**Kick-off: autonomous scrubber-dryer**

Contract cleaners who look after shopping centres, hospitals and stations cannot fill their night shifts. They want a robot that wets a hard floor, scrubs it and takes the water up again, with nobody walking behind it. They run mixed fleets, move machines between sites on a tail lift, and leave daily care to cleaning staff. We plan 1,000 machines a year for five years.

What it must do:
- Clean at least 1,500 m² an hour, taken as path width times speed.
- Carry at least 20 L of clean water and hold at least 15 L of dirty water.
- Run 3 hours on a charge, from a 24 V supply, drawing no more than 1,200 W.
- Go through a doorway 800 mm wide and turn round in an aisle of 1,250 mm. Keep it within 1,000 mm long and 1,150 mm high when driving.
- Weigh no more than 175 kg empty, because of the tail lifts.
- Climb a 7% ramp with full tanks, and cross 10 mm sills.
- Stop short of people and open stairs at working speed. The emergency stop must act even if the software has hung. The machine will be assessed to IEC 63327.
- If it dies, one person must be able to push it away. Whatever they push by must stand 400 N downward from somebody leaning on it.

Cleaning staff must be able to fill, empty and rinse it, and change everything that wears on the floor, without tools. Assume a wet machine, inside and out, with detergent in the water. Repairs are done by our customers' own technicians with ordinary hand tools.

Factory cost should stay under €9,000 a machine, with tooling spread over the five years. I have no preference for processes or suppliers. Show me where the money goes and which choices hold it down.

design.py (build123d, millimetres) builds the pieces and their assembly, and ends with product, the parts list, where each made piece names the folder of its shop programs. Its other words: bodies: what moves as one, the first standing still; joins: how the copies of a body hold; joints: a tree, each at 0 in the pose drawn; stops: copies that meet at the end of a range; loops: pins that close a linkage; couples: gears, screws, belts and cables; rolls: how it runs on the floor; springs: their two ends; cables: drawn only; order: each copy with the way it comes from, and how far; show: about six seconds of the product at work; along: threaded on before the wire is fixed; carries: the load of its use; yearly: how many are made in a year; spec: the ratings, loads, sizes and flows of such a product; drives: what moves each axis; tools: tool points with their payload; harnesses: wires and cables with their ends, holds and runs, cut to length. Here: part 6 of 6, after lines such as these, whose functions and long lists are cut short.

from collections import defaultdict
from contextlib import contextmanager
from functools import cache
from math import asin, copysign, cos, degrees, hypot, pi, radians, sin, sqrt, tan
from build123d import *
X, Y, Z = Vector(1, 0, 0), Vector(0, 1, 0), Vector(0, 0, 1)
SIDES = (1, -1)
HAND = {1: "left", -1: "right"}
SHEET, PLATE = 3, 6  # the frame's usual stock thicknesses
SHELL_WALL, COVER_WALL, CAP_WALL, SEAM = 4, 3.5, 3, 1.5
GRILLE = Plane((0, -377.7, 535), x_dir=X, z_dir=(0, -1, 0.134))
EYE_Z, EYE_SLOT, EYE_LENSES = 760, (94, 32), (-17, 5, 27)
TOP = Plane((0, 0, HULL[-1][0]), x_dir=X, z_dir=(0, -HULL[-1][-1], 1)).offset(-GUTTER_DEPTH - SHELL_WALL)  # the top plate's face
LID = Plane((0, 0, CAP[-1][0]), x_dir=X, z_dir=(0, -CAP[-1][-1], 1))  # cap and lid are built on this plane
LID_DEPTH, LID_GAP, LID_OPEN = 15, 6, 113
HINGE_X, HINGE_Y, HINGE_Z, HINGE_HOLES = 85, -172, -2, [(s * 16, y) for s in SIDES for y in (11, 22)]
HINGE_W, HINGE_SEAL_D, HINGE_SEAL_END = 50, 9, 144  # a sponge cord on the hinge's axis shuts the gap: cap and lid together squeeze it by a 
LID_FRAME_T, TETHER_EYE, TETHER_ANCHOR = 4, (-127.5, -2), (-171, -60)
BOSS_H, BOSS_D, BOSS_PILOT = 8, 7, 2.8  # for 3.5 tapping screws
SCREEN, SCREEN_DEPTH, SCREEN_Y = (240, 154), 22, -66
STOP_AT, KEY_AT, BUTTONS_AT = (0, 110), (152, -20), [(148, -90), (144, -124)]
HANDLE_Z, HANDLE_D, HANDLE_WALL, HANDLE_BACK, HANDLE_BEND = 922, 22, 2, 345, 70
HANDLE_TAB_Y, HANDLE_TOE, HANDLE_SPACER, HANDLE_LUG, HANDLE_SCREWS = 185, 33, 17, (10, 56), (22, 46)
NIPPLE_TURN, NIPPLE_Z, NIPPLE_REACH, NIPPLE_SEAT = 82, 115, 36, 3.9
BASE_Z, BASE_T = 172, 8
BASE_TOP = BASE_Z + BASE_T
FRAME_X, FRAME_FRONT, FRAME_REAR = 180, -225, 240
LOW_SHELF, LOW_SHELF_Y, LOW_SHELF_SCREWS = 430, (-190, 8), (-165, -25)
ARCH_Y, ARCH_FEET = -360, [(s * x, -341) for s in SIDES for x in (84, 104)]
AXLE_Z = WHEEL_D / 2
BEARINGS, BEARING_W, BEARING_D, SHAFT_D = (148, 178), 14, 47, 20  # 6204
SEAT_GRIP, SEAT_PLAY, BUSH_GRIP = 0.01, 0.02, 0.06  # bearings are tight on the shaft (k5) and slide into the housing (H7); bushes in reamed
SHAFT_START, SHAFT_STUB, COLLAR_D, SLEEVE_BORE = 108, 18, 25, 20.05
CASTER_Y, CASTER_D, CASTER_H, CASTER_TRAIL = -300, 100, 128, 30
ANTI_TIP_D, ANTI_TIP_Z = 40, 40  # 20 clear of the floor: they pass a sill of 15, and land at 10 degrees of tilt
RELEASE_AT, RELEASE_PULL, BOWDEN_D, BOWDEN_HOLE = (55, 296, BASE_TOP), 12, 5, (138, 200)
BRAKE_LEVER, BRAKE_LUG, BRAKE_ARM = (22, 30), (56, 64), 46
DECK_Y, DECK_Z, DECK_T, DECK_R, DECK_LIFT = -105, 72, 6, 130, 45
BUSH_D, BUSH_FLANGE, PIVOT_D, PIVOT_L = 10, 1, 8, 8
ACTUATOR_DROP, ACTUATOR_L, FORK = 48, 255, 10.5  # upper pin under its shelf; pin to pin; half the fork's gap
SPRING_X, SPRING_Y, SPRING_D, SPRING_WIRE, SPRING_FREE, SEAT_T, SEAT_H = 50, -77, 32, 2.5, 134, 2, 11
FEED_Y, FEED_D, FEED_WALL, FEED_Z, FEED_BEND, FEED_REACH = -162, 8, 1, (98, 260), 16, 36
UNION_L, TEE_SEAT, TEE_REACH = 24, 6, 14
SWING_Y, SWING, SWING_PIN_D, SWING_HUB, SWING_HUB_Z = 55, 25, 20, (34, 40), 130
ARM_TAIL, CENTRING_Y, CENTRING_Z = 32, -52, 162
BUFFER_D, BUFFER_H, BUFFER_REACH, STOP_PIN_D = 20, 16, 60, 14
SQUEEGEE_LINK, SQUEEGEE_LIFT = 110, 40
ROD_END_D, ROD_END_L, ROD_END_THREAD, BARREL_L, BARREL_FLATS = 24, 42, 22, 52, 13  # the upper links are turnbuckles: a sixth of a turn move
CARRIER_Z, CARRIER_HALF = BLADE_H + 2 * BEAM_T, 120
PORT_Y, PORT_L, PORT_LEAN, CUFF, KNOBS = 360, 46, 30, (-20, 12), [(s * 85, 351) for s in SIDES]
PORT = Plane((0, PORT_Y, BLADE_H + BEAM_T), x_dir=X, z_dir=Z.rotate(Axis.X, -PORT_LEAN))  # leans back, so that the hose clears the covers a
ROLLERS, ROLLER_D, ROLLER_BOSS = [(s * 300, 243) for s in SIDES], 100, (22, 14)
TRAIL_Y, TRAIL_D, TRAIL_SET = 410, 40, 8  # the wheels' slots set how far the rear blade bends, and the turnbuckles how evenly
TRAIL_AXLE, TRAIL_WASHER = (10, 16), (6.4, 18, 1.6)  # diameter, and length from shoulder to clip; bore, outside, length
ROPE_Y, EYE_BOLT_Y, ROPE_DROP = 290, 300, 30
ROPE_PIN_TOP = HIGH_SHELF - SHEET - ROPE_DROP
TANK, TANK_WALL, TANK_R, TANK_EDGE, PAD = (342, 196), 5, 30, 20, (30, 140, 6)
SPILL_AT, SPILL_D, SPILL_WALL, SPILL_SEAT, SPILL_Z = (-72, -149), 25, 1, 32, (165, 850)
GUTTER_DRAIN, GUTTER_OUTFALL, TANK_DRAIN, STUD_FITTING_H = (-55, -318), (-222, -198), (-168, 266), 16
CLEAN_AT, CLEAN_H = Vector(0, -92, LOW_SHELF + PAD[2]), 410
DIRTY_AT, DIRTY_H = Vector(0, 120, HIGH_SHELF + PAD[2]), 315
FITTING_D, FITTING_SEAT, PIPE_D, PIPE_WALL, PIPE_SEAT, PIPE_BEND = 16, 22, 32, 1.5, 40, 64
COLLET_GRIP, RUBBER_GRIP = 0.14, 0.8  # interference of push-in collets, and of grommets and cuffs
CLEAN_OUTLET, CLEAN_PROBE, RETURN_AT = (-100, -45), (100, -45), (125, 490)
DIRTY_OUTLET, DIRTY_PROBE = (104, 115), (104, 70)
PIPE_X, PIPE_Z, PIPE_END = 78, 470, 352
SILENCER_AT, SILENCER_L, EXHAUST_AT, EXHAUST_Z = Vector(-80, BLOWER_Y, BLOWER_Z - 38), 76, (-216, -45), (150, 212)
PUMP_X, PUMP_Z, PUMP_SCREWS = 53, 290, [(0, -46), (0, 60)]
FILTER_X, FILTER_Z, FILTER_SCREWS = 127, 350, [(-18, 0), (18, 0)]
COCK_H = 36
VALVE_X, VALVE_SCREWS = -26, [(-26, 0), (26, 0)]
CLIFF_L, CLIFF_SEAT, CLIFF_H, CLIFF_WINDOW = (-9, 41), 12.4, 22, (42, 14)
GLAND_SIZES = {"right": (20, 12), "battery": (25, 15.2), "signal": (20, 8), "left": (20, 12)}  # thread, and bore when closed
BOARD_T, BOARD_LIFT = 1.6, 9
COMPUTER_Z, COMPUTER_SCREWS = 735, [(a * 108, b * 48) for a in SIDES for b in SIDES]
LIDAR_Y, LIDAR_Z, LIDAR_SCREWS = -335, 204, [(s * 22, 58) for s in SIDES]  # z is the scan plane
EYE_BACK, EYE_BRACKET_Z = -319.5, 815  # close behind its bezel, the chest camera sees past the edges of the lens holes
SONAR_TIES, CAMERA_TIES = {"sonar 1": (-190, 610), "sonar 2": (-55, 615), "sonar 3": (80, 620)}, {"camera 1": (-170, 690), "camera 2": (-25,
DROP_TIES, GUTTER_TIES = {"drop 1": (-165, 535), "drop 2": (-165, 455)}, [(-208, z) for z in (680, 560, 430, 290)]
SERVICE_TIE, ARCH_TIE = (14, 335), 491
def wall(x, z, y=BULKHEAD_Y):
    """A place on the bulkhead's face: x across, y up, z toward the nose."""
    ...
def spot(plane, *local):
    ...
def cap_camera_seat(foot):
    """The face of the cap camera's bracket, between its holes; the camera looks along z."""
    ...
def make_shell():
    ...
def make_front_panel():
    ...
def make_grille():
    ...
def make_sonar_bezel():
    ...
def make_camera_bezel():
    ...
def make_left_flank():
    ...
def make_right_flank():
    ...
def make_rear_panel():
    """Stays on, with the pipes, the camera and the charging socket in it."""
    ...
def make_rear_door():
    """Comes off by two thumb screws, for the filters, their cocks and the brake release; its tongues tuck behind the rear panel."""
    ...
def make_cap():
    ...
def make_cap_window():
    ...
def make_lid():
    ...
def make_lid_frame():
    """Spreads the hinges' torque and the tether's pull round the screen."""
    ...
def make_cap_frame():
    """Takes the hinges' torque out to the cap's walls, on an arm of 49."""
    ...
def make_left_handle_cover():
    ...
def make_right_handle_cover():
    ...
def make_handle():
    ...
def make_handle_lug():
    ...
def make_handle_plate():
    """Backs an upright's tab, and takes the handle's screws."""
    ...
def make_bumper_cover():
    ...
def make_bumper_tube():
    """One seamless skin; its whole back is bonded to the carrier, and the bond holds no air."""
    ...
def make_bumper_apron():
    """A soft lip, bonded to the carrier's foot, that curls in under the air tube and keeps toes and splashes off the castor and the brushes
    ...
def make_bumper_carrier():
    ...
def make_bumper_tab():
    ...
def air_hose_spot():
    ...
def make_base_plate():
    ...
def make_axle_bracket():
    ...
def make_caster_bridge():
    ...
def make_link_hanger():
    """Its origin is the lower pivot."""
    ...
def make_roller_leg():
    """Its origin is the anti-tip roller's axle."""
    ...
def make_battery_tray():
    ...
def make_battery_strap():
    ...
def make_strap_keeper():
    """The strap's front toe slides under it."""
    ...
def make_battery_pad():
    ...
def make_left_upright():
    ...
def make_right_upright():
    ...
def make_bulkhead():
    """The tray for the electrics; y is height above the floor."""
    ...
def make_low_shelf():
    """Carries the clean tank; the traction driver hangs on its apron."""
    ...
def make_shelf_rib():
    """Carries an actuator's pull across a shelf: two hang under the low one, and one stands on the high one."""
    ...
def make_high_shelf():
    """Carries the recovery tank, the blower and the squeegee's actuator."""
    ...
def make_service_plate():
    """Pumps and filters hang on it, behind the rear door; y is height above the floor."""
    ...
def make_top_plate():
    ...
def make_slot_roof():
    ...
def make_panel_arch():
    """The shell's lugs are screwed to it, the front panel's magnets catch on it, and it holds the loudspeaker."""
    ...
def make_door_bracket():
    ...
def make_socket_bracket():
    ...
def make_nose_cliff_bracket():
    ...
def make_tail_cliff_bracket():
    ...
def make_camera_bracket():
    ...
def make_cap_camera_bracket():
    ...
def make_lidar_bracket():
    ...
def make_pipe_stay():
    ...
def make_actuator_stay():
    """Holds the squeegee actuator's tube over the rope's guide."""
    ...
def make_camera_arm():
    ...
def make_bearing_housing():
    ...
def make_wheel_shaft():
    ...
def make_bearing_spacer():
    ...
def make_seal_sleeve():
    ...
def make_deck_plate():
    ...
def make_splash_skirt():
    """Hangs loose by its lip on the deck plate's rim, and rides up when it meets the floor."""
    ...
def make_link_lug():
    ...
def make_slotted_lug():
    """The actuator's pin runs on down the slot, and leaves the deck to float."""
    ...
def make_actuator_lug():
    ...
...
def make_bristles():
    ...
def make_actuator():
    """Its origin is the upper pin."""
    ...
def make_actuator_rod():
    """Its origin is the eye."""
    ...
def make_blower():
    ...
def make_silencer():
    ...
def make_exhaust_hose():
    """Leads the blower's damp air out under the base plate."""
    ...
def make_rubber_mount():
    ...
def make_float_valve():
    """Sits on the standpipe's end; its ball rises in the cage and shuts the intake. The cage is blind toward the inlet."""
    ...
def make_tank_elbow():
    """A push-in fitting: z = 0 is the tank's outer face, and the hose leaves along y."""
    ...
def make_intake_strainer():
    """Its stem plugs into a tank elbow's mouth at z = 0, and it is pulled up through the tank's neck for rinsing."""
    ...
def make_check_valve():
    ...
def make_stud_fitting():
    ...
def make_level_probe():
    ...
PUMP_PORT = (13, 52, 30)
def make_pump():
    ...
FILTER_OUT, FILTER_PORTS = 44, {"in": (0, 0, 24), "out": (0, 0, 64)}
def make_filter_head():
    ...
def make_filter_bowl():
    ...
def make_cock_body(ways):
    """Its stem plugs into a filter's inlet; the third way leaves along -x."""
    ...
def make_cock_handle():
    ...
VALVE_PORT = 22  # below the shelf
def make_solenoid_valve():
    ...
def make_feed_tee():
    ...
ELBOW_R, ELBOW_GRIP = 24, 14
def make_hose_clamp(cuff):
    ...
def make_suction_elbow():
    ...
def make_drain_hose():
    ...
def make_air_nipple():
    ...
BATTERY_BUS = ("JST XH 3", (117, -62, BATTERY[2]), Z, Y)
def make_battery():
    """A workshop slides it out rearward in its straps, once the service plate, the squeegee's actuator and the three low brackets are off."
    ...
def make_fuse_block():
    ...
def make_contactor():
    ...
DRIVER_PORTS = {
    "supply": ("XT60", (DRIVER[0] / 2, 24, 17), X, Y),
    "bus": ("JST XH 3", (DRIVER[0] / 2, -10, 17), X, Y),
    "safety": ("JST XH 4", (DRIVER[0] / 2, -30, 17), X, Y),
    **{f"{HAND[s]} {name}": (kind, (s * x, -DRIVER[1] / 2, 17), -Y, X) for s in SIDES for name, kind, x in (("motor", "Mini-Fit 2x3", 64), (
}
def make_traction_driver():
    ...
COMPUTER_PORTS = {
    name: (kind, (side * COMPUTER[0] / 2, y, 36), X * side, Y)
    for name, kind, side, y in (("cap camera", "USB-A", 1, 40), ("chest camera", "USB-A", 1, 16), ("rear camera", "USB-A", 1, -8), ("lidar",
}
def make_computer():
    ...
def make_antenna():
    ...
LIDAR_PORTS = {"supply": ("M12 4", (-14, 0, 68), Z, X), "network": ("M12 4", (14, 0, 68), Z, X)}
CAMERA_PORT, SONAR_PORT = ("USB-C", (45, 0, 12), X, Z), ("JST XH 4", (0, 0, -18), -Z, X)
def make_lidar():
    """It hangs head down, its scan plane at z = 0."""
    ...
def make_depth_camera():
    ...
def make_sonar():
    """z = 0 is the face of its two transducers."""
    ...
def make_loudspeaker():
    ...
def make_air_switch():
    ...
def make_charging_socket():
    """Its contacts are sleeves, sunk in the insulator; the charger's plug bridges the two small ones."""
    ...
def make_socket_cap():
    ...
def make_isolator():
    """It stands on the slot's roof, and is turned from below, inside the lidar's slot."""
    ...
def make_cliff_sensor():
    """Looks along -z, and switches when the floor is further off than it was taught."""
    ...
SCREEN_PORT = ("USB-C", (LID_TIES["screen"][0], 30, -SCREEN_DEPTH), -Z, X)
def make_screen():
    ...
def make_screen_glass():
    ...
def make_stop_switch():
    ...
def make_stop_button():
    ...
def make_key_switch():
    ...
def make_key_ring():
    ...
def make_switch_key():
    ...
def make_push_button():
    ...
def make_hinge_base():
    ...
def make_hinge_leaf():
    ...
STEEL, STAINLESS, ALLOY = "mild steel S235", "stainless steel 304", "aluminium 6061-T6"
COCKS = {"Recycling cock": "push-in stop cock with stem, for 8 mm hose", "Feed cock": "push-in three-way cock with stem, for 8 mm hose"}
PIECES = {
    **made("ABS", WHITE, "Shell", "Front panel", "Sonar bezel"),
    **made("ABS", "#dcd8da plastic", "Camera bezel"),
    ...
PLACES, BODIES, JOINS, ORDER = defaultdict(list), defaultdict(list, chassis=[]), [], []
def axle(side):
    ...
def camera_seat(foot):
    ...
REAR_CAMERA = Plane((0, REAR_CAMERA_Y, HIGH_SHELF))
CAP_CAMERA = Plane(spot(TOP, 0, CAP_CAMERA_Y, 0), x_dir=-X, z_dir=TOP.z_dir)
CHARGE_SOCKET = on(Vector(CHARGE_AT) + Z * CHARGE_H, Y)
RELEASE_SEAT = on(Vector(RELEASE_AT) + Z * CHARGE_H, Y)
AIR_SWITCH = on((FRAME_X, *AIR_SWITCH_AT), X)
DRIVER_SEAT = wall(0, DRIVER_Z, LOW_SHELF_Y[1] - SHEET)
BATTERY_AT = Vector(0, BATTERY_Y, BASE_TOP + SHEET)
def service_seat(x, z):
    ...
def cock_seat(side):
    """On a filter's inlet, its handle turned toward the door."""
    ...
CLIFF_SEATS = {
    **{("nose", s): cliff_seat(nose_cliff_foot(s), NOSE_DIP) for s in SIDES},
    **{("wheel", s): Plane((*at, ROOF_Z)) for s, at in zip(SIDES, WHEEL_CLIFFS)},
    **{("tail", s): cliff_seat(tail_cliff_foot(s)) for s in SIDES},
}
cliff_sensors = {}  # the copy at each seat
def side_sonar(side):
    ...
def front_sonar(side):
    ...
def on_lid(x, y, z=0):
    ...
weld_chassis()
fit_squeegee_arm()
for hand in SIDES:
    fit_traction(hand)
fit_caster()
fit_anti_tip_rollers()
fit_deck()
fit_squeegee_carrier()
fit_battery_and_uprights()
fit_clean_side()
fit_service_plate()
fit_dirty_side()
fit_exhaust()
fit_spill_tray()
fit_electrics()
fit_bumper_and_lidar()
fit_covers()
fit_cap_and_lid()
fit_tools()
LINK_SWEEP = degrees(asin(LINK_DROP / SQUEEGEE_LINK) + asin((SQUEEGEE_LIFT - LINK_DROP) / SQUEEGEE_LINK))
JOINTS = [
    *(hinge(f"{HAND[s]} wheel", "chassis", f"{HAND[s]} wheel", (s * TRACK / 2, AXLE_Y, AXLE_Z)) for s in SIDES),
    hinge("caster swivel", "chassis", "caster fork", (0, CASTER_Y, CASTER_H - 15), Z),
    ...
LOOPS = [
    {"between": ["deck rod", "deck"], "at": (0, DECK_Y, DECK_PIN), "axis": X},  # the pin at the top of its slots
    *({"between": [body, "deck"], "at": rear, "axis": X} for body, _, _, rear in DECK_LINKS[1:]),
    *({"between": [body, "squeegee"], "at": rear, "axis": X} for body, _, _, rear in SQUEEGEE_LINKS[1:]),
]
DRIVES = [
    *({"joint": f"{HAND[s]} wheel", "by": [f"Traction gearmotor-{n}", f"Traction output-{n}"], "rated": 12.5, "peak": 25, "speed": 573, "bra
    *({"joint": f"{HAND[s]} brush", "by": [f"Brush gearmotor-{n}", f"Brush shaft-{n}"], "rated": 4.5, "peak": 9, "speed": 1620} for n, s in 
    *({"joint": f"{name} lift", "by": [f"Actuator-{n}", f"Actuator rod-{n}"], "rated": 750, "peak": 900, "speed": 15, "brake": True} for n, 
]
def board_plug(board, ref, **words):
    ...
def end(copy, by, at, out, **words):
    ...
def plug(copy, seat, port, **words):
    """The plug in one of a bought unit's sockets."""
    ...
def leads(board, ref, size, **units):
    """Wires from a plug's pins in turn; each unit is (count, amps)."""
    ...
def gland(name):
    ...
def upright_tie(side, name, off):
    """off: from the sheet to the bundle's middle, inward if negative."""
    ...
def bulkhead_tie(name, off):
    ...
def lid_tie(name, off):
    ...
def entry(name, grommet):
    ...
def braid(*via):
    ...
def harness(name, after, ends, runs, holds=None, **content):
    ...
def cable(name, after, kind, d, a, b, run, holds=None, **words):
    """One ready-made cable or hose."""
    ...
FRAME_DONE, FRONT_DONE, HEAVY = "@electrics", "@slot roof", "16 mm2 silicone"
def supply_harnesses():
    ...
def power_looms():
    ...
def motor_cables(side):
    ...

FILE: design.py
def flank_loom(side, ref, contact, *run):
    """To a side's sonar and cliff sensors, and to one contact: the air switch, or the charging socket's pilot."""
    n = SIDES.index(side)
    ends = {ref: board_plug("Control", ref, keyed="each reaches only its own side"), "sonar": plug(f"Side sonar-{n + 1}", side_sonar(side), SONAR_PORT), "contact": contact}
    ends |= {name: end(cliff_sensors[name, s], "lead", seat.offset(CLIFF_L[1]).origin, seat.z_dir) for (name, s), seat in CLIFF_SEATS.items() if s == side}
    runs = [braid(ref, 175, (side * 130, -245, 605), (side * 186, -232, 610), "sonar 1"), braid("sonar 1", 138, "sonar 2", 138, "sonar 3"), braid("sonar 3", 150, (side * 195, 135, 590), "sonar"), braid(*run, "contact"),
            braid("sonar 1", 95, (side * 186, -160, 580), "drop 1", 82, "drop 2", 165, (side * 200, -220, 395), "fork"), ["fork", 65, "wheel"], ["fork", 115, (side * 160, -258, 315), "nose"], ["sonar 3", 150, "tail"]]
    holds = {name: upright_tie(side, name, 3.8) for name in SONAR_TIES} | {"fork": {"at": (side * 208, -255, 335), "along": Z}}
    holds |= {name: {"tie": f"{HAND[side].title()} upright-1", "at": (side * (FRAME_X + 3), y, z), "along": Z} for name, (y, z) in DROP_TIES.items()}
    return harness(f"{HAND[side].title()} flank loom", FRONT_DONE, ends, runs, holds, wires=leads("Control", ref, "AWG24", sonar=(4, 0.02), contact=(2, 0.02), nose=(3, 0.03), wheel=(3, 0.03), tail=(3, 0.03)))


def signal_looms():
    probe = lambda n, at, floor: end(f"Level probe-{n}", "lead", (*at, floor.Z - 14), -Z)
    switch = lambda copy, at, depth: end(copy, "solder", spot(LID, *at, -depth), -LID.z_dir, row=X, pitch=4)
    mount = lid_tie("plug", 3)
    inline = lambda way, mate: end(mount["tie"], "Micro-Fit 1x10", mount["at"], LID.y_dir * way, row=X, mates=mate)
    to_switches = leads("Control", "J2", "AWG22 flex", key=(2, 3.5), stop=(4, 1.2), start=(2, 0.01), mode=(2, 0.01))
    return [
        harness("Signal loom", FRAME_DONE,
                {**{ref: board_plug("Control", ref, fitted_in_place=True) for ref in ("J6", "J11")}, "driver": plug("Traction driver-1", DRIVER_SEAT, DRIVER_PORTS["bus"], keyed="the same bus as the pack's"),
                 "safety": plug("Traction driver-1", DRIVER_SEAT, DRIVER_PORTS["safety"]), "pack": plug("Battery-1", Plane(BATTERY_AT), BATTERY_BUS, keyed="the same bus as the driver's"),
                 "clean": probe(1, CLEAN_PROBE, CLEAN_AT), "dirty": probe(2, DIRTY_PROBE, DIRTY_AT)},
                [braid("J6", 135, (100, -238, 540), "tie"), ["J11", 125, (90, -232, 535), "tie"], braid("tie", 135, (122, -240, 412), "gland"), braid("gland", 100, "fork"), {"via": ["fork", 135, (112, -40, 345), "driver"], "cover": "twisted"},
                 ["fork", 155, (122, -40, 335), "safety"], {"via": ["fork", 175, (118, 10, 412), "pack"], "cover": "twisted"},
                 ["fork", 90, "clean"], braid("fork", 170, (150, -20, 405), "probe"), braid("probe", 185, (150, 72, 500), "dirty")],
                {"tie": bulkhead_tie("signal", 4.1), "gland": gland("signal"), "fork": {"at": (118, -110, 390), "along": Y}, "probe": upright_tie(1, "probe", -2.2)},
                wires=[*leads("Control", "J6", "AWG24", driver=(3, 0.05), clean=(3, 0.02), dirty=(3, 0.02), pack=(3, 0.05)), *leads("Control", "J11", "AWG22", safety=(4, 0.8))]),
        flank_loom(1, "J7", end("Air switch-1", "lead", spot(AIR_SWITCH, 0, 16, 10), Z), "drop 2", 115),
        flank_loom(-1, "J8", end("Charging socket-1", "solder", spot(CHARGE_SOCKET, 0, -6, -20), -Y, row=X, pitch=4), "sonar 3", 295, (-190, 220, 622), (-150, 252, 615), (-95, 254, 608)),
        harness("Front loom", FRONT_DONE,
                {"J9": board_plug("Control", "J9"), "speaker": end("Loudspeaker-1", "solder", (0, ARCH_Y + 26, GRILLE.origin.Z), Y, row=X, pitch=8),
                 **{HAND[s]: plug(f"Front sonar-{n}", front_sonar(s), SONAR_PORT, keyed="marked L and R") for n, s in enumerate(SIDES, 1)}},
                [braid("J9", 110, "fork"), ["fork", 60, "speaker"], braid("fork", 115, (0, -325, 508), "tie"), *(braid("tie", 210, (s * 30, -335, 420), (s * 55, -335, 365), HAND[s]) for s in SIDES)],
                {"fork": {"at": (0, -290, 570), "along": Z}, "tie": {"tie": "Panel arch-1", "at": (0, ARCH_Y + SHEET + 3, ARCH_TIE), "along": Z}},
                wires=leads("Control", "J9", "AWG24", left=(4, 0.02), right=(4, 0.02), speaker=(2, 0.5))),
        # The riser is tied in before the shell goes on, and is plugged to the lid's loom with the lid open
        harness("Lid riser", FRONT_DONE, {"J2": board_plug("Control", "J2"), "lid": inline(-1, "Lid loom.J2") | {"after": "@cap"}},
                [braid("J2", 135, (-115, -240, 640), "low"), braid("low", 100, "high"), braid("high", 75, "entry"), braid("entry", 195, (-115, -205, 915), (-110, -160, 922), "hinge"), ["hinge", 44, "lid"]],
                {"low": bulkhead_tie("lid 1", 3.8), "high": bulkhead_tie("lid 2", 3.8), "entry": entry("lid", "Riser grommet-1"), "hinge": lid_tie("hinge", 3.8)}, wires=[[net, pin, pin.replace("J2", "lid"), *size] for net, pin, _, *size in to_switches]),
        harness("Lid loom", "@cap",
                {"J2": inline(1, "Lid riser.lid"), "key": switch("Key switch-1", KEY_AT, 36), "stop": switch("Stop switch-1", STOP_AT, 42), "start": switch("Push button-1", BUTTONS_AT[0], 30), "mode": switch("Push button-2", BUTTONS_AT[1], 30)},
                [braid("J2", 160, spot(LID, -100, 20, -32), "rear"), ["rear", 100, spot(LID, -25, 105, -50), "stop"], braid("rear", 225, spot(LID, -30, 40, -28), spot(LID, 80, 30, -30), "side"),
                 ["side", 95, spot(LID, 125, -35, -55), "key"], ["side", 120, spot(LID, 125, -80, -50), "start"], ["side", 155, spot(LID, 115, -110, -50), "mode"]],
                {"rear": lid_tie("stop", 3.8), "side": lid_tie("key", 3)}, wires=[*to_switches, ["GND", "start.2", "key.3", "AWG22 flex black", 0.02]]),
    ]


def data_cables():
    computer = lambda port: plug("Computer-1", wall(0, COMPUTER_Z), COMPUTER_PORTS[port])
    camera = lambda name, n, seat, run, holds=None: cable(f"{name.capitalize()} cable", FRONT_DONE, "USB cable", 4, computer(name), plug(f"Depth camera-{n}", seat, CAMERA_PORT), run, holds, amps=0.6)
    lidar = lambda port, code: plug("Lidar-1", Plane((0, LIDAR_Y, LIDAR_Z)), LIDAR_PORTS[port], keyed=f"{code}-coded")
    return [
        camera("rear camera", 1, camera_seat(REAR_CAMERA), [150, (186, -232, 705), "camera 1", 148, "camera 2", 148, "camera 3", 260, (178, 228, 660), (115, 278, 636)], {name: upright_tie(1, name, 2.2) for name in CAMERA_TIES}),
        camera("chest camera", 2, wall(0, EYE_Z, EYE_BACK), [165, (145, -275, 755)]),
        camera("cap camera", 3, cap_camera_seat(CAP_CAMERA), [120, (150, -222, 800), "entry", 100], {"entry": entry("camera", "USB grommet-2")}),
        cable("Screen cable", FRONT_DONE, "USB cable", 4, computer("screen"), plug("Screen-1", on_lid(0, SCREEN_Y), SCREEN_PORT, exit=-LID.y_dir, after="@cap"),
              [160, (-145, -232, 780), "entry", 195, (-80, -205, 915), (-74, -160, 922), "lid", 80], {"entry": entry("screen", "USB grommet-1"), "lid": lid_tie("screen", 2.2)}, amps=1.2),
        cable("Lidar network cable", FRONT_DONE, "Cat6", 5.5, computer("lidar"), lidar("network", "D"), [105, "tie", 400, (120, -275, 540), (30, -330, 400)], {"tie": bulkhead_tie("network", 3)}),
        cable("Lidar supply cable", FRONT_DONE, "2x0.34 cable", 4.4, board_plug("Control", "J5"), lidar("supply", "A"), [375, (-55, -275, 590), (-25, -315, 400)], cores=[["VSW", "1", "1", "brown", 0.2], ["GND", "2", "3", "blue", 0.2]]),
    ]


def hoses():
    fitting = lambda copy, at, out: end(copy, "fitting", at, out)
    hose = lambda name, a, b, *run: cable(name, "@recovery unit", "PU hose 8x6", 8, a, b, run)
    elbow = lambda n, at, floor: fitting(f"Tank elbow-{n}", (at[0], at[1] + 18, floor.Z - 22), Y)
    strainer = lambda n, port: fitting(f"Filter head-{n}", spot(service_seat(SIDES[n - 1] * FILTER_X, FILTER_Z), *FILTER_PORTS[port]), Z)
    pump = lambda n, port: fitting(f"Pump-{n}", spot(service_seat(SIDES[n - 1] * (PUMP_X + (PUMP_PORT[0] if port == "in" else -PUMP_PORT[0])), PUMP_Z), 0, *PUMP_PORT[1:]), Z)
    cock = lambda side, out: fitting(f"{list(COCKS)[SIDES.index(side)]}-1", spot(cock_seat(side), 0, 0, COCK_H / 2) + out * COCK_H / 2, out)
    outfall = lambda n, at: fitting(f"Stud fitting-{n}", (*at, BASE_TOP + STUD_FITTING_H), Z)
    gutter = fitting("Stud fitting-3", spot(TOP, *GUTTER_DRAIN, -SHEET - STUD_FITTING_H), -TOP.z_dir)
    ties = {f"tie {n}": {"tie": f"Tie mount-{n}", "at": (-FRAME_X - TIE_MOUNT_H - 4.2, y, z), "along": Z} for n, (y, z) in enumerate(GUTTER_TIES, 1)}
    valve = lambda out, reach: fitting("Solenoid valve-1", Vector(VALVE_X, FEED_Y, LOW_SHELF - SHEET - VALVE_PORT) + out * reach, out)
    return [
        hose("Tank hose", elbow(1, CLEAN_OUTLET, CLEAN_AT), cock(-1, Z), 315, (-140, 100, 425), (-138, 195, 440)),
        hose("Tank drain hose", cock(-1, -cock_seat(-1).x_dir), outfall(1, TANK_DRAIN), 200, (-170, 272, 310)),
        cable("Gutter hose", FRONT_DONE, "PU hose 8x6", 8, gutter, outfall(2, GUTTER_OUTFALL), [235, (-120, -275, 765), (-185, -235, 735), "tie 1", 121, "tie 2", 131, "tie 3", 141, "tie 4", 105], ties),
        hose("Feed filter hose", strainer(2, "out"), pump(2, "in"), 135, (-96, 255, 392)),
        hose("Valve hose", pump(2, "out"), valve(Y, 24), 455, (-55, 190, 412), (-89, 10, 412), (-65, -50, 405)),
        hose("Deck hose", valve(X, 20), fitting("Hose union-1", (FEED_REACH + UNION_L / 2, FEED_Y, FEED_Z[1]), X), 300, (105, FEED_Y, 335)),
        hose("Recovery hose", elbow(2, DIRTY_OUTLET, DIRTY_AT), cock(1, Z), 220, (122, 205, 490)),
        hose("Recycling filter hose", strainer(1, "out"), pump(1, "in"), 135, (96, 255, 392)),
        hose("Return hose", pump(1, "out"), fitting("Check valve-1", (RETURN_AT[0], CLEAN_AT.Y + TANK[1] / 2 + 24, RETURN_AT[1]), Y), 300, (55, 200, 408), (110, 115, 450)),
        cable("Bumper hose", FRONT_DONE, "black PU hose 4x2.5", 4, fitting("Air nipple-1", air_hose_spot() + Z * (NIPPLE_Z + 14), Z), fitting("Air switch-1", spot(AIR_SWITCH, 0, -24, 14), -Z), [195, air_hose_spot() + Z * BASE_TOP]),
    ]


def bowden_way(side):
    x, y = BOWDEN_HOLE
    across = [((0, 232, BASE_TOP + 18), -X)] if side < 0 else []
    above = [(spot(RELEASE_SEAT, side * 4, 0, -44), -Y), *across, ((side * (x - 30), y + 18, BASE_TOP + 32), (side, -0.5, 0)), ((side * x, y, BASE_TOP + 2), -Z)]
    below = [((side * x, y, BASE_Z), -Z), ((side * (x - 10), y - 10, AXLE_Z), (-side, -0.5, -2))]
    return above + below + [(spot(axle(side), -BRAKE_ARM, 0, z), -X * side) for z in (BRAKE_LUG[1], BRAKE_LEVER[1])]


HARNESSES = [*supply_harnesses(), *power_looms(), *motor_cables(1), *motor_cables(-1), *signal_looms(), *data_cables(), *hoses()]


if __name__ == "__main__":
    assembly = Compound(children=[
        *[at * make_base_plate() for at in PLACES["Base plate"]],  # Base plate
        *[at * make_caster_bridge() for at in PLACES["Caster bridge"]],  # Caster bridge
        *[at * make_stop_pin() for at in PLACES["Stop pin"]],  # Stop pin
        *[at * make_battery_tray() for at in PLACES["Battery tray"]],  # Battery tray
        *[at * make_roller_leg() for at in PLACES["Roller leg"]],  # Roller leg
        *[at * make_strap_keeper() for at in PLACES["Strap keeper"]],  # Strap keeper
        *[at * make_link_hanger() for at in PLACES["Link hanger"]],  # Link hanger
        *[at * make_grommet(28, 34, BASE_T) for at in PLACES["Cable grommet"]],  # Cable grommet
        *[at * make_grommet(BOWDEN_D + 1, 12, BASE_T, 1) for at in PLACES["Bowden grommet"]],  # Bowden grommet
        *[at * make_rope_guide() for at in PLACES["Rope guide"]],  # Rope guide
        *[at * make_stud_fitting() for at in PLACES["Stud fitting"]],  # Stud fitting
        *[at * make_ring(STOP_PIN_D - 0.6, BUFFER_D, BUFFER_H) for at in PLACES["Swing buffer"]],  # Swing buffer
        *[at * make_swing_arm() for at in PLACES["Swing arm"]],  # Swing arm
        *[at * make_swing_hub() for at in PLACES["Swing hub"]],  # Swing hub
        *[at * make_bush(SWING_PIN_D + 0.04, SWING_PIN_D + 2 + BUSH_GRIP, 11, 28) for at in PLACES["Swing bush"]],  # Swing bush
        *[at * make_spring_post() for at in PLACES["Spring post"]],  # Spring post
        *[at * make_swing_pin() for at in PLACES["Swing pin"]],  # Swing pin
        *[at * make_centring_spring() for at in PLACES["Centring spring"]],  # Centring spring
        *[at * make_bearing_housing() for at in PLACES["Bearing housing"]],  # Bearing housing
        *[at * make_wheel_shaft() for at in PLACES["Wheel shaft"]],  # Wheel shaft
        *[at * make_ring(SHAFT_D, 28.6, BEARING_W) for at in PLACES["Bearing inner ring"]],  # Bearing inner ring
        *[at * make_ring(28.7, BEARING_D, BEARING_W) for at in PLACES["Bearing outer ring"]],  # Bearing outer ring
        *[at * make_bearing_spacer() for at in PLACES["Bearing spacer"]],  # Bearing spacer
        *[at * make_circlip() for at in PLACES["Circlip"]],  # Circlip
        *[at * make_ring(COLLAR_D, BEARING_D + 0.3, 7) for at in PLACES["Shaft seal"]],  # Shaft seal
        *[at * make_seal_sleeve() for at in PLACES["Seal sleeve"]],  # Seal sleeve
        *[at * make_key() for at in PLACES["Key"]],  # Key
        *[at * make_axle_bracket() for at in PLACES["Axle bracket"]],  # Axle bracket
        *[at * make_traction_gearmotor() for at in PLACES["Traction gearmotor"]],  # Traction gearmotor
        *[at * make_traction_output() for at in PLACES["Traction output"]],  # Traction output
        *[at * make_cap_screw(6, 25) for at in PLACES["Cap screw M6x25"]],  # Cap screw M6x25
        *[at * make_cap_screw(8, 16) for at in PLACES["Cap screw M8x16"]],  # Cap screw M8x16
        *[at * make_wheel_centre() for at in PLACES["Wheel centre"]],  # Wheel centre
        *[at * make_tyre() for at in PLACES["Tyre"]],  # Tyre
        *[at * make_ring(9, 28, 3) for at in PLACES["Wheel washer"]],  # Wheel washer
        *[at * make_button_screw(8, 16) for at in PLACES["Button screw M8x16"]],  # Button screw M8x16
        *[at * make_caster_plate() for at in PLACES["Caster plate"]],  # Caster plate
        *[at * make_caster_fork() for at in PLACES["Caster fork"]],  # Caster fork
        *[at * make_wheel(CASTER_D, 32, 39.6, 12.1) for at in PLACES["Caster wheel"]],  # Caster wheel
        *[at * make_wheel(ANTI_TIP_D, 14, 15.7, 8.2) for at in PLACES["Anti-tip roller"]],  # Anti-tip roller
        *[at * make_cap_screw(8, 12) for at in PLACES["Cap screw M8x12"]],  # Cap screw M8x12
        *[at * make_spring_seat() for at in PLACES["Spring seat"]],  # Spring seat
        *[at * make_cap_screw(5, 16) for at in PLACES["Cap screw M5x16"]],  # Cap screw M5x16
        *[at * make_deck_plate() for at in PLACES["Deck plate"]],  # Deck plate
        *[at * make_feed_tee() for at in PLACES["Feed tee"]],  # Feed tee
        *[at * make_feed_pipe() for at in PLACES["Feed pipe"]],  # Feed pipe
        *[at * make_feed_branch() for at in PLACES["Feed branch"]],  # Feed branch
        *[at * make_link_lug() for at in PLACES["Link lug"]],  # Link lug
        *[at * make_slotted_lug() for at in PLACES["Slotted lug"]],  # Slotted lug
        *[at * make_splash_skirt() for at in PLACES["Splash skirt"]],  # Splash skirt
        *[at * make_button_screw(5, 8) for at in PLACES["Button screw M5x8"]],  # Button screw M5x8
        *[at * make_brush_gearmotor() for at in PLACES["Brush gearmotor"]],  # Brush gearmotor
        *[at * make_brush_shaft() for at in PLACES["Brush shaft"]],  # Brush shaft
        *[at * make_cap_screw(6, 14) for at in PLACES["Cap screw M6x14"]],  # Cap screw M6x14
        *[at * make_brush_hub() for at in PLACES["Brush hub"]],  # Brush hub
        *[at * make_magnet() for at in PLACES["Magnet"]],  # Magnet
        *[at * make_ring(6.6, 22, 2) for at in PLACES["Hub washer"]],  # Hub washer
        *[at * make_deck_spring() for at in PLACES["Deck spring"]],  # Deck spring
        *[at * make_deck_link() for at in PLACES["Deck link"]],  # Deck link
        *[at * make_bush(PIVOT_D + 0.04, BUSH_D + BUSH_GRIP, PIVOT_L - BUSH_FLANGE - 0.2, 15) for at in PLACES["Link bush"]],  # Link bush
        *[at * make_shoulder_screw(PIVOT_D, PIVOT_L) for at in PLACES["Pivot screw"]],  # Pivot screw
        *[at * make_nut(6, 10, 3) for at in PLACES["Jam nut"]],  # Jam nut
        *[at * make_ring(FEED_D - COLLET_GRIP, 13, UNION_L) for at in PLACES["Hose union"]],  # Hose union
        *[at * make_squeegee_carrier() for at in PLACES["Squeegee carrier"]],  # Squeegee carrier
        *[at * make_eye_bolt() for at in PLACES["Eye bolt"]],  # Eye bolt
        *[at * make_lock_nut() for at in PLACES["Lock nut"]],  # Lock nut
        *[at * make_wheel(TRAIL_D, 14, 15.7, TRAIL_AXLE[0] + 0.2) for at in PLACES["Trail wheel"]],  # Trail wheel
        *[at * make_trail_axle() for at in PLACES["Trail axle"]],  # Trail axle
        *[at * make_ring(*TRAIL_WASHER) for at in PLACES["Trail washer"]],  # Trail washer
        *[at * make_trail_clip() for at in PLACES["Trail clip"]],  # Trail clip
        *[at * make_nut(8, BARREL_FLATS, BARREL_L) for at in PLACES["Pitch barrel"]],  # Pitch barrel
        *[at * make_rod_end() for at in PLACES["Right-hand rod end"]],  # Right-hand rod end
        *[at * make_rod_end() for at in PLACES["Left-hand rod end"]],  # Left-hand rod end
        *[at * make_nut(8, BARREL_FLATS, 4) for at in PLACES["Right-hand jam nut"]],  # Right-hand jam nut
        *[at * make_nut(8, BARREL_FLATS, 4) for at in PLACES["Left-hand jam nut"]],  # Left-hand jam nut
        *[at * make_shoulder_screw(8, 16) for at in PLACES["Axle screw"]],  # Axle screw
        *[at * make_squeegee_link() for at in PLACES["Squeegee link"]],  # Squeegee link
        *[at * make_door_bracket() for at in PLACES["Door bracket"]],  # Door bracket
        *[at * make_socket_bracket() for at in PLACES["Socket bracket"]],  # Socket bracket
        *[at * make_release_barrel() for at in PLACES["Release barrel"]],  # Release barrel

        *[at * make_release_knob() for at in PLACES["Release knob"]],  # Release knob
        *[at * make_charging_socket() for at in PLACES["Charging socket"]],  # Charging socket
        *[at * make_socket_cap() for at in PLACES["Socket cap"]],  # Socket cap
        *[at * make_nut(22, 26, 4) for at in PLACES["Panel nut M22"]],  # Panel nut M22
        *[at * make_left_upright() for at in PLACES["Left upright"]],  # Left upright
        *[at * make_handle_plate() for at in PLACES["Handle plate"]],  # Handle plate
        *[at * make_cap_screw(6, 10) for at in PLACES["Cap screw M6x10"]],  # Cap screw M6x10
        *[at * make_right_upright() for at in PLACES["Right upright"]],  # Right upright
        *[at * make_battery() for at in PLACES["Battery"]],  # Battery
        *[at * make_battery_strap() for at in PLACES["Battery strap"]],  # Battery strap
        *[at * make_battery_pad() for at in PLACES["Battery pad"]],  # Battery pad
        *[at * make_low_shelf() for at in PLACES["Low shelf"]],  # Low shelf
        *[at * make_actuator_lug() for at in PLACES["Actuator lug"]],  # Actuator lug
        *[at * make_shelf_rib() for at in PLACES["Shelf rib"]],  # Shelf rib
        *[at * make_tank_pad() for at in PLACES["Tank pad"]],  # Tank pad
        *[at * make_traction_driver() for at in PLACES["Traction driver"]],  # Traction driver
        *[at * make_cap_screw(4, 8) for at in PLACES["Cap screw M4x8"]],  # Cap screw M4x8
        *[at * make_clinch_nut(4, 7.9) for at in PLACES["Clinch nut M4"]],  # Clinch nut M4
        *[at * make_solenoid_valve() for at in PLACES["Solenoid valve"]],  # Solenoid valve
        *[at * make_actuator() for at in PLACES["Actuator"]],  # Actuator
        *[at * make_actuator_rod() for at in PLACES["Actuator rod"]],  # Actuator rod
        *[at * make_clevis_pin() for at in PLACES["Clevis pin"]],  # Clevis pin
        *[at * make_e_clip() for at in PLACES["E-clip"]],  # E-clip
        *[at * make_clinch_nut(5, 8.7) for at in PLACES["Clinch nut M5"]],  # Clinch nut M5
        *[at * make_clean_tank() for at in PLACES["Clean tank"]],  # Clean tank
        *[at * make_grommet(FITTING_D - RUBBER_GRIP, FITTING_SEAT + RUBBER_GRIP / 2, TANK_WALL) for at in PLACES["Fitting grommet"]],  # Fitting grommet
        *[at * make_tank_elbow() for at in PLACES["Tank elbow"]],  # Tank elbow
        *[at * make_level_probe() for at in PLACES["Level probe"]],  # Level probe
        *[at * make_check_valve() for at in PLACES["Check valve"]],  # Check valve
        *[at * make_bush(SPILL_D - RUBBER_GRIP, SPILL_SEAT + RUBBER_GRIP / 2, 10, 38, 2) for at in PLACES["Spill grommet"]],  # Spill grommet
        *[at * make_tank_bar() for at in PLACES["Tank bar"]],  # Tank bar
        *[at * make_tank_hoop() for at in PLACES["Tank hoop"]],  # Tank hoop
        *[at * make_service_plate() for at in PLACES["Service plate"]],  # Service plate
        *[at * make_pump() for at in PLACES["Pump"]],  # Pump
        *[at * make_filter_head() for at in PLACES["Filter head"]],  # Filter head
        *[at * make_filter_bowl() for at in PLACES["Filter bowl"]],  # Filter bowl
        *[at * make_cock_body(2) for at in PLACES["Recycling cock"]],  # Recycling cock
        *[at * make_cock_handle() for at in PLACES["Recycling cock handle"]],  # Recycling cock handle
        *[at * make_cock_body(3) for at in PLACES["Feed cock"]],  # Feed cock
        *[at * make_cock_handle() for at in PLACES["Feed cock handle"]],  # Feed cock handle
        *[at * make_high_shelf() for at in PLACES["High shelf"]],  # High shelf
        *[at * make_rope_lug() for at in PLACES["Rope lug"]],  # Rope lug
        *[at * make_rubber_mount() for at in PLACES["Rubber mount"]],  # Rubber mount
        *[at * make_actuator_stay() for at in PLACES["Actuator stay"]],  # Actuator stay
        *[at * make_grommet(14, 20, SHEET) for at in PLACES["Lead grommet"]],  # Lead grommet
        *[at * make_entry_grommet(6.6) for at in PLACES["Riser grommet"]],  # Riser grommet
        *[at * make_entry_grommet(4) for at in PLACES["USB grommet"]],  # USB grommet
        *[at * make_recovery_tank() for at in PLACES["Recovery tank"]],  # Recovery tank
        *[at * make_bush(PIPE_D - RUBBER_GRIP, PIPE_SEAT + RUBBER_GRIP / 2, 8, 48, 3) for at in PLACES["Pipe grommet"]],  # Pipe grommet
        *[at * make_drain_pipe() for at in PLACES["Drain pipe"]],  # Drain pipe
        *[at * make_pipe_stay() for at in PLACES["Pipe stay"]],  # Pipe stay
        *[at * make_suction_pipe() for at in PLACES["Suction pipe"]],  # Suction pipe
        *[at * make_debris_basket() for at in PLACES["Debris basket"]],  # Debris basket
        *[at * make_basket_lid() for at in PLACES["Basket lid"]],  # Basket lid
        *[at * make_intake_strainer() for at in PLACES["Intake strainer"]],  # Intake strainer
        *[at * make_o_ring() for at in PLACES["O-ring"]],  # O-ring
        *[at * make_standpipe() for at in PLACES["Standpipe"]],  # Standpipe
        *[at * make_float_valve() for at in PLACES["Float valve"]],  # Float valve
        *[at * make_camera_bracket() for at in PLACES["Camera bracket"]],  # Camera bracket
        *[at * make_depth_camera() for at in PLACES["Depth camera"]],  # Depth camera
        *[at * make_cap_screw(3, 8) for at in PLACES["Cap screw M3x8"]],  # Cap screw M3x8
        *[at * make_blower() for at in PLACES["Blower"]],  # Blower
        *[at * make_silencer() for at in PLACES["Silencer"]],  # Silencer
        *[at * make_hose_clamp(42) for at in PLACES["Silencer clamp"]],  # Silencer clamp
        *[at * make_exhaust_hose() for at in PLACES["Exhaust hose"]],  # Exhaust hose
        *[at * make_exhaust_pipe() for at in PLACES["Exhaust pipe"]],  # Exhaust pipe
        *[at * make_spill_tray() for at in PLACES["Spill tray"]],  # Spill tray
        *[at * make_filler_collar() for at in PLACES["Filler collar"]],  # Filler collar
        *[at * make_tank_collar() for at in PLACES["Tank collar"]],  # Tank collar
        *[at * make_spill_pipe() for at in PLACES["Spill pipe"]],  # Spill pipe
        *[at * make_bulkhead() for at in PLACES["Bulkhead"]],  # Bulkhead
        *[at * make_ring(3, 4.2, BOARD_LIFT + SHEET) for at in PLACES["Board standoff"]],  # Board standoff
        *[at * make_power_board() for at in PLACES["Power board"]],  # Power board
        *[at * make_control_board() for at in PLACES["Control board"]],  # Control board
        *[at * make_gland(*GLAND_SIZES["right"]) for at in PLACES["Right gland"]],  # Right gland
        *[at * make_nut(20, 24, 4) for at in PLACES["Panel nut M20"]],  # Panel nut M20
        *[at * make_gland(*GLAND_SIZES["battery"]) for at in PLACES["Battery gland"]],  # Battery gland
        *[at * make_nut(25, 29, 4) for at in PLACES["Panel nut M25"]],  # Panel nut M25
        *[at * make_gland(*GLAND_SIZES["signal"]) for at in PLACES["Signal gland"]],  # Signal gland
        *[at * make_gland(*GLAND_SIZES["left"]) for at in PLACES["Left gland"]],  # Left gland
        *[at * make_fuse_block() for at in PLACES["Fuse block"]],  # Fuse block
        *[at * make_contactor() for at in PLACES["Contactor"]],  # Contactor
        *[at * make_computer() for at in PLACES["Computer"]],  # Computer
        *[at * make_antenna() for at in PLACES["Antenna"]],  # Antenna
        *[at * make_camera_arm() for at in PLACES["Camera arm"]],  # Camera arm
        *[at * make_air_switch() for at in PLACES["Air switch"]],  # Air switch
        *[at * make_top_plate() for at in PLACES["Top plate"]],  # Top plate
        *[at * make_cap_camera_bracket() for at in PLACES["Cap camera bracket"]],  # Cap camera bracket
        *[at * make_bumper_carrier() for at in PLACES["Bumper carrier"]],  # Bumper carrier
        *[at * make_bumper_tab() for at in PLACES["Bumper tab"]],  # Bumper tab
        *[at * make_air_nipple() for at in PLACES["Air nipple"]],  # Air nipple
        *[at * make_bumper_tube() for at in PLACES["Bumper tube"]],  # Bumper tube
        *[at * make_bumper_apron() for at in PLACES["Bumper apron"]],  # Bumper apron
        *[at * make_bumper_cover() for at in PLACES["Bumper cover"]],  # Bumper cover
        *[at * make_button_screw(5, 20) for at in PLACES["Button screw M5x20"]],  # Button screw M5x20
        *[at * make_standoff() for at in PLACES["Standoff"]],  # Standoff
        *[at * make_slot_roof() for at in PLACES["Slot roof"]],  # Slot roof
        *[at * make_lidar_bracket() for at in PLACES["Lidar bracket"]],  # Lidar bracket
        *[at * make_lidar() for at in PLACES["Lidar"]],  # Lidar
        *[at * make_panel_arch() for at in PLACES["Panel arch"]],  # Panel arch
        *[at * make_loudspeaker() for at in PLACES["Loudspeaker"]],  # Loudspeaker
        *[at * make_isolator() for at in PLACES["Isolator"]],  # Isolator
        *[at * make_cliff_sensor() for at in PLACES["Cliff sensor"]],  # Cliff sensor
        *[at * make_nose_cliff_bracket() for at in PLACES["Nose cliff bracket"]],  # Nose cliff bracket
        *[at * make_tail_cliff_bracket() for at in PLACES["Tail cliff bracket"]],  # Tail cliff bracket
        *[at * make_nut(12, 17, 4) for at in PLACES["Panel nut M12"]],  # Panel nut M12
        *[at * make_left_flank() for at in PLACES["Left flank"]],  # Left flank
        *[at * make_sonar() for at in PLACES["Side sonar"]],  # Side sonar
        *[at * make_button_screw(5, 10) for at in PLACES["Button screw M5x10"]],  # Button screw M5x10
        *[at * make_right_flank() for at in PLACES["Right flank"]],  # Right flank
        *[at * make_rear_panel() for at in PLACES["Rear panel"]],  # Rear panel
        *[at * make_rear_door() for at in PLACES["Rear door"]],  # Rear door
        *[at * make_thumb_screw() for at in PLACES["Thumb screw"]],  # Thumb screw
        *[at * make_shell() for at in PLACES["Shell"]],  # Shell
        *[at * make_camera_bezel() for at in PLACES["Camera bezel"]],  # Camera bezel
        *[at * make_ring(6.4, 16, HANDLE_SPACER) for at in PLACES["Handle spacer"]],  # Handle spacer
        *[at * make_handle() for at in PLACES["Handle"]],  # Handle
        *[at * make_handle_lug() for at in PLACES["Handle lug"]],  # Handle lug
        *[at * make_button_screw(6, 50) for at in PLACES["Button screw M6x50"]],  # Button screw M6x50
        *[at * make_left_handle_cover() for at in PLACES["Left handle cover"]],  # Left handle cover
        *[at * make_button_screw(4, 12) for at in PLACES["Button screw M4x12"]],  # Button screw M4x12
        *[at * make_button_screw(4, 16) for at in PLACES["Button screw M4x16"]],  # Button screw M4x16
        *[at * make_right_handle_cover() for at in PLACES["Right handle cover"]],  # Right handle cover
        *[at * make_front_panel() for at in PLACES["Front panel"]],  # Front panel
        *[at * make_grille() for at in PLACES["Grille"]],  # Grille
        *[at * make_sonar_bezel() for at in PLACES["Sonar bezel"]],  # Sonar bezel
        *[at * make_sonar() for at in PLACES["Front sonar"]],  # Front sonar
        *[at * make_suction_elbow() for at in PLACES["Suction elbow"]],  # Suction elbow
        *[at * make_hose_clamp(PIPE_D + 6) for at in PLACES["Hose clamp"]],  # Hose clamp
        *[at * make_drain_hose() for at in PLACES["Drain hose"]],  # Drain hose
        *[at * make_filler_cap() for at in PLACES["Filler cap"]],  # Filler cap
        *[at * make_filler_gasket() for at in PLACES["Filler gasket"]],  # Filler gasket
        *[at * make_tank_gasket() for at in PLACES["Tank gasket"]],  # Tank gasket
        *[at * make_tank_cover() for at in PLACES["Tank cover"]],  # Tank cover
        *[at * make_cap() for at in PLACES["Cap"]],  # Cap
        *[at * make_cap_window() for at in PLACES["Cap window"]],  # Cap window
        *[at * make_lid() for at in PLACES["Lid"]],  # Lid
        *[at * make_screen() for at in PLACES["Screen"]],  # Screen
        *[at * make_screen_glass() for at in PLACES["Screen glass"]],  # Screen glass
        *[at * make_tapping_screw(9.5) for at in PLACES["Tapping screw"]],  # Tapping screw
        *[at * make_stop_switch() for at in PLACES["Stop switch"]],  # Stop switch
        *[at * make_stop_button() for at in PLACES["Stop button"]],  # Stop button
        *[at * make_key_switch() for at in PLACES["Key switch"]],  # Key switch
        *[at * make_switch_key() for at in PLACES["Switch key"]],  # Switch key
        *[at * make_key_ring() for at in PLACES["Key ring"]],  # Key ring
        *[at * make_push_button() for at in PLACES["Push button"]],  # Push button
        *[at * make_nut(19, 23, 4) for at in PLACES["Panel nut M19"]],  # Panel nut M19
        *[at * make_tie_mount() for at in PLACES["Tie mount"]],  # Tie mount
        *[at * make_hinge_base() for at in PLACES["Hinge base"]],  # Hinge base
        *[at * make_hinge_leaf() for at in PLACES["Hinge leaf"]],  # Hinge leaf
        *[at * make_seal_cord(2 * HINGE_X - HINGE_W) for at in PLACES["Hinge seal"]],  # Hinge seal
        *[at * make_seal_cord(HINGE_SEAL_END - HINGE_X - HINGE_W / 2) for at in PLACES["Hinge end seal"]],  # Hinge end seal
        *[at * make_cap_frame() for at in PLACES["Cap frame"]],  # Cap frame
        *[at * make_lid_frame() for at in PLACES["Lid frame"]],  # Lid frame
        *[at * make_tapping_screw(13) for at in PLACES["Long tapping screw"]],  # Long tapping screw
        *[at * make_squeegee_beam() for at in PLACES["Squeegee beam"]],  # Squeegee beam
        *[at * make_suction_port() for at in PLACES["Suction port"]],  # Suction port
        *[at * make_rear_wall() for at in PLACES["Rear wall"]],  # Rear wall
        *[at * make_front_wall() for at in PLACES["Front wall"]],  # Front wall
        *[at * make_roller_boss() for at in PLACES["Roller boss"]],  # Roller boss
        *[at * make_nut(8, 14, 6.5) for at in PLACES["Weld nut"]],  # Weld nut
        *[at * make_rear_blade() for at in PLACES["Rear blade"]],  # Rear blade
        *[at * make_front_blade() for at in PLACES["Front blade"]],  # Front blade
        *[at * make_front_band() for at in PLACES["Front band"]],  # Front band
        *[at * make_rear_band() for at in PLACES["Rear band"]],  # Rear band
        *[at * make_toggle_latch() for at in PLACES["Toggle latch"]],  # Toggle latch
        *[at * make_latch_loop() for at in PLACES["Latch loop"]],  # Latch loop
        *[at * make_latch_keeper() for at in PLACES["Latch keeper"]],  # Latch keeper
        *[at * make_band_stud() for at in PLACES["Band stud"]],  # Band stud
        *[at * make_band_screw() for at in PLACES["Band screw"]],  # Band screw
        *[at * make_wheel(ROLLER_D, 20, 15.7, 10.2) for at in PLACES["Guide roller"]],  # Guide roller
        *[at * make_shoulder_screw(10, 16) for at in PLACES["Roller screw"]],  # Roller screw
        *[at * make_star_knob() for at in PLACES["Star knob"]],  # Star knob
        *[at * make_ring(PIPE_D - RUBBER_GRIP, PIPE_D + 6, CUFF[1] - CUFF[0]) for at in PLACES["Suction cuff"]],  # Suction cuff
        *[at * make_brush_block() for at in PLACES["Brush block"]],  # Brush block
        *[at * make_catch_plate() for at in PLACES["Catch plate"]],  # Catch plate
        *[at * make_bristles() for at in PLACES["Bristles"]],  # Bristles
    ])

product = {
    "name": "Autonomous scrubber-dryer",
    "yearly": 1000,
    "pieces": PIECES,
    "bodies": dict(BODIES),
    "joins": JOINS,
    "joints": JOINTS,
    "loops": LOOPS,
    # The rope turns the links by the arcsine of its lift, taken as linear
    "couples": [{"follows": "squeegee pivot", "drive": "squeegee lift", "ratio": -LINK_SWEEP / SQUEEGEE_LIFT, "cable": True}],
    "stops": [
        {"joint": "squeegee swing", "at": -SWING, "between": ["Swing arm-1", "Swing buffer-1"]},
        {"joint": "squeegee swing", "at": SWING, "between": ["Swing arm-1", "Swing buffer-2"]},
        {"joint": "lid", "at": 0, "between": ["Lid-1", "Cap-1"]},
        {"joint": "lid", "at": LID_OPEN, "between": ["Lid-1", "Cap-1"]},  # the tether comes taut just before, and takes the load
    ],
    "springs": [
        *({"copy": f"Deck spring-{n}", "from": ["deck", (s * SPRING_X, SPRING_Y, DECK_Z + SEAT_T)], "to": ["chassis", (s * SPRING_X, SPRING_Y, BASE_Z - SEAT_T)]} for n, s in enumerate(SIDES, 1)),
        {"copy": "Centring spring-1", "from": ["chassis", (0, CENTRING_Y, CENTRING_Z)], "to": ["swing arm", (0, SWING_Y - ARM_TAIL, CENTRING_Z)]},
    ],
    "drives": DRIVES,
    "tools": [{"on": "Clean tank-1", "at": (0, (CLEAN_AT.Y + DIRTY_AT.Y) / 2, 680), "payload_kg": 42}],
    "rolls": {"along": -Y, "wheels": [["left wheel", "Tyre-1"], ["right wheel", "Tyre-2"], ["caster wheel", "Caster wheel-1"], ["left trail wheel", "Trail wheel-1"], ["right trail wheel", "Trail wheel-2"]]},
    "harnesses": HARNESSES,
    # Rails: battery 24 V 60 Ah, behind the isolator. Power: 50 A fuse, contactor, power board, 47 A with every drive at its rating. Logic: 5 A fuse, key switch, then computer, lidar, coil and control board, with 5 V 1 A and 3.3 V 0.2 A made on it.
    # Stop chain: the stop button's first contact and the bumper's air switch lie in series with the coils of two self-holding relays on the control board. Their other contacts, force-guided and in series, feed the contactor's coil, the precharge, and
    # (1.5 A PTC, signal loom) the driver's torque-off inputs and both brake coils: either switch cuts every drive and applies the brakes, and they stay so until the controller re-arms the relays by a pulse of 2 s at most, which it withholds unless both have dropped.
    # The button's second contact and the contactor's mirror contact tell the controller. Braking current goes back to the pack round the open contactor, by a diode on the power board, the return link and a 20 A fuse.
    # Traction motors, brakes and encoders: traction driver (20 A fuse, which passes its 30 A for a second; left loom; CAN in the signal loom), by the motor and feedback cables.
    # Brush motors (10 A fuses), blower (20 A), pumps and valve: MOSFETs; actuators: H-bridges (7.5 A together); all on the power board, by the left and right looms.
    # Sonars, cliff sensors, air switch, charging pilot, level probes, buttons and loudspeaker: control board, by the flank, front, signal and lid looms. A tilt sensor on the control board tells it of ramps, where it lowers the speed cap. Lidar, cameras and screen: the computer. The pack reports its charge, current and temperature by CAN, in the signal loom.
    "cables": [
        # the wire rope that lifts the squeegee, just taut; in work it has 55 of slack, and the full swing takes 47; its crimped ends are left off
        {"d": 2.5, "finish": STAINLESS, "through": [["squeegee rod", (0, ROPE_Y, ROPE_PIN_TOP - ACTUATOR_L - 9), -Z], ["chassis", (0, ROPE_Y, BASE_Z), -Z], ["squeegee", (0, EYE_BOLT_Y, CARRIER_Z + 22), -Z]]},
        # the lid's tether, a wire rope crimped behind a hole at each end; its slack is drawn short
        {"d": 2, "finish": STAINLESS, "through": [["chassis", spot(TOP, *TETHER_ANCHOR, 0), TOP.z_dir], ["lid", spot(LID, *TETHER_EYE, -CAP_WALL - BOSS_H - 2 - LID_FRAME_T), LID.z_dir]]},
        # the stretch suction hose, 32 bore: from its cuff on the port to the suction elbow
        {"d": PIPE_D + 6, "finish": "black rubber", "through": [["squeegee", spot(PORT, 0, 0, PORT_L + CUFF[1]), PORT.z_dir], ["squeegee", (0, PORT_Y + 45, BASE_Z), Z], ["chassis", (-PIPE_X, PIPE_END + ELBOW_R, PIPE_Z - 50), Z]]},
        # the Bowden cables that lift both brakes for pushing; a lifted lever opens its brake's circuit, and the driver then refuses to run
        *({"d": BOWDEN_D, "finish": "black plastic", "through": [["chassis", at, way] for at, way in bowden_way(s)]} for s in SIDES),
    ],
    "order": ORDER,
    "carries": [{"on": ["Low shelf-1"], "newtons": 240}, {"on": ["High shelf-1"], "newtons": 180}],
    # 1200 W is every load at its rating. Plain scrubbing takes about 500 of the pack's 1536 Wh an hour: blower turned down to 135, brushes 200, traction 85, logic 60, water 15. At full suction and brush load it runs 1.8 h.
    "spec": {"size": [860, 700, 1030], "grams": 155000, "volts": 24, "watts": 1200, "run_hours": 3,
             "loads": [{"on": "Handle-1", "newtons": 400, "way": -Z, "at": (0, HANDLE_BACK, HANDLE_Z)}],
             "flows": [{"of": "air", "bar": 0.13, "in": (-PIPE_X, PIPE_END + ELBOW_R, PIPE_Z - 45), "out": (*EXHAUST_AT, EXHAUST_Z[0] + 5)}]},
    "show": [
        {"move": {"deck lift": DECK_LIFT, "squeegee lift": SQUEEGEE_LIFT, "lid": 80}, "seconds": 3},
        {"move": {"deck lift": 0, "squeegee lift": 0, "lid": 0}, "seconds": 3},
        {"move": {"roll": 350, "left brush": -1800, "right brush": 1800, "squeegee swing": 15}, "seconds": 1.5},
        {"move": {"roll": 700, "left brush": -3600, "right brush": 3600, "squeegee swing": -15}, "seconds": 1.5},
        {"move": {"roll": 900, "left brush": -4680, "right brush": 4680, "squeegee swing": 0}, "seconds": 1},
    ],
}
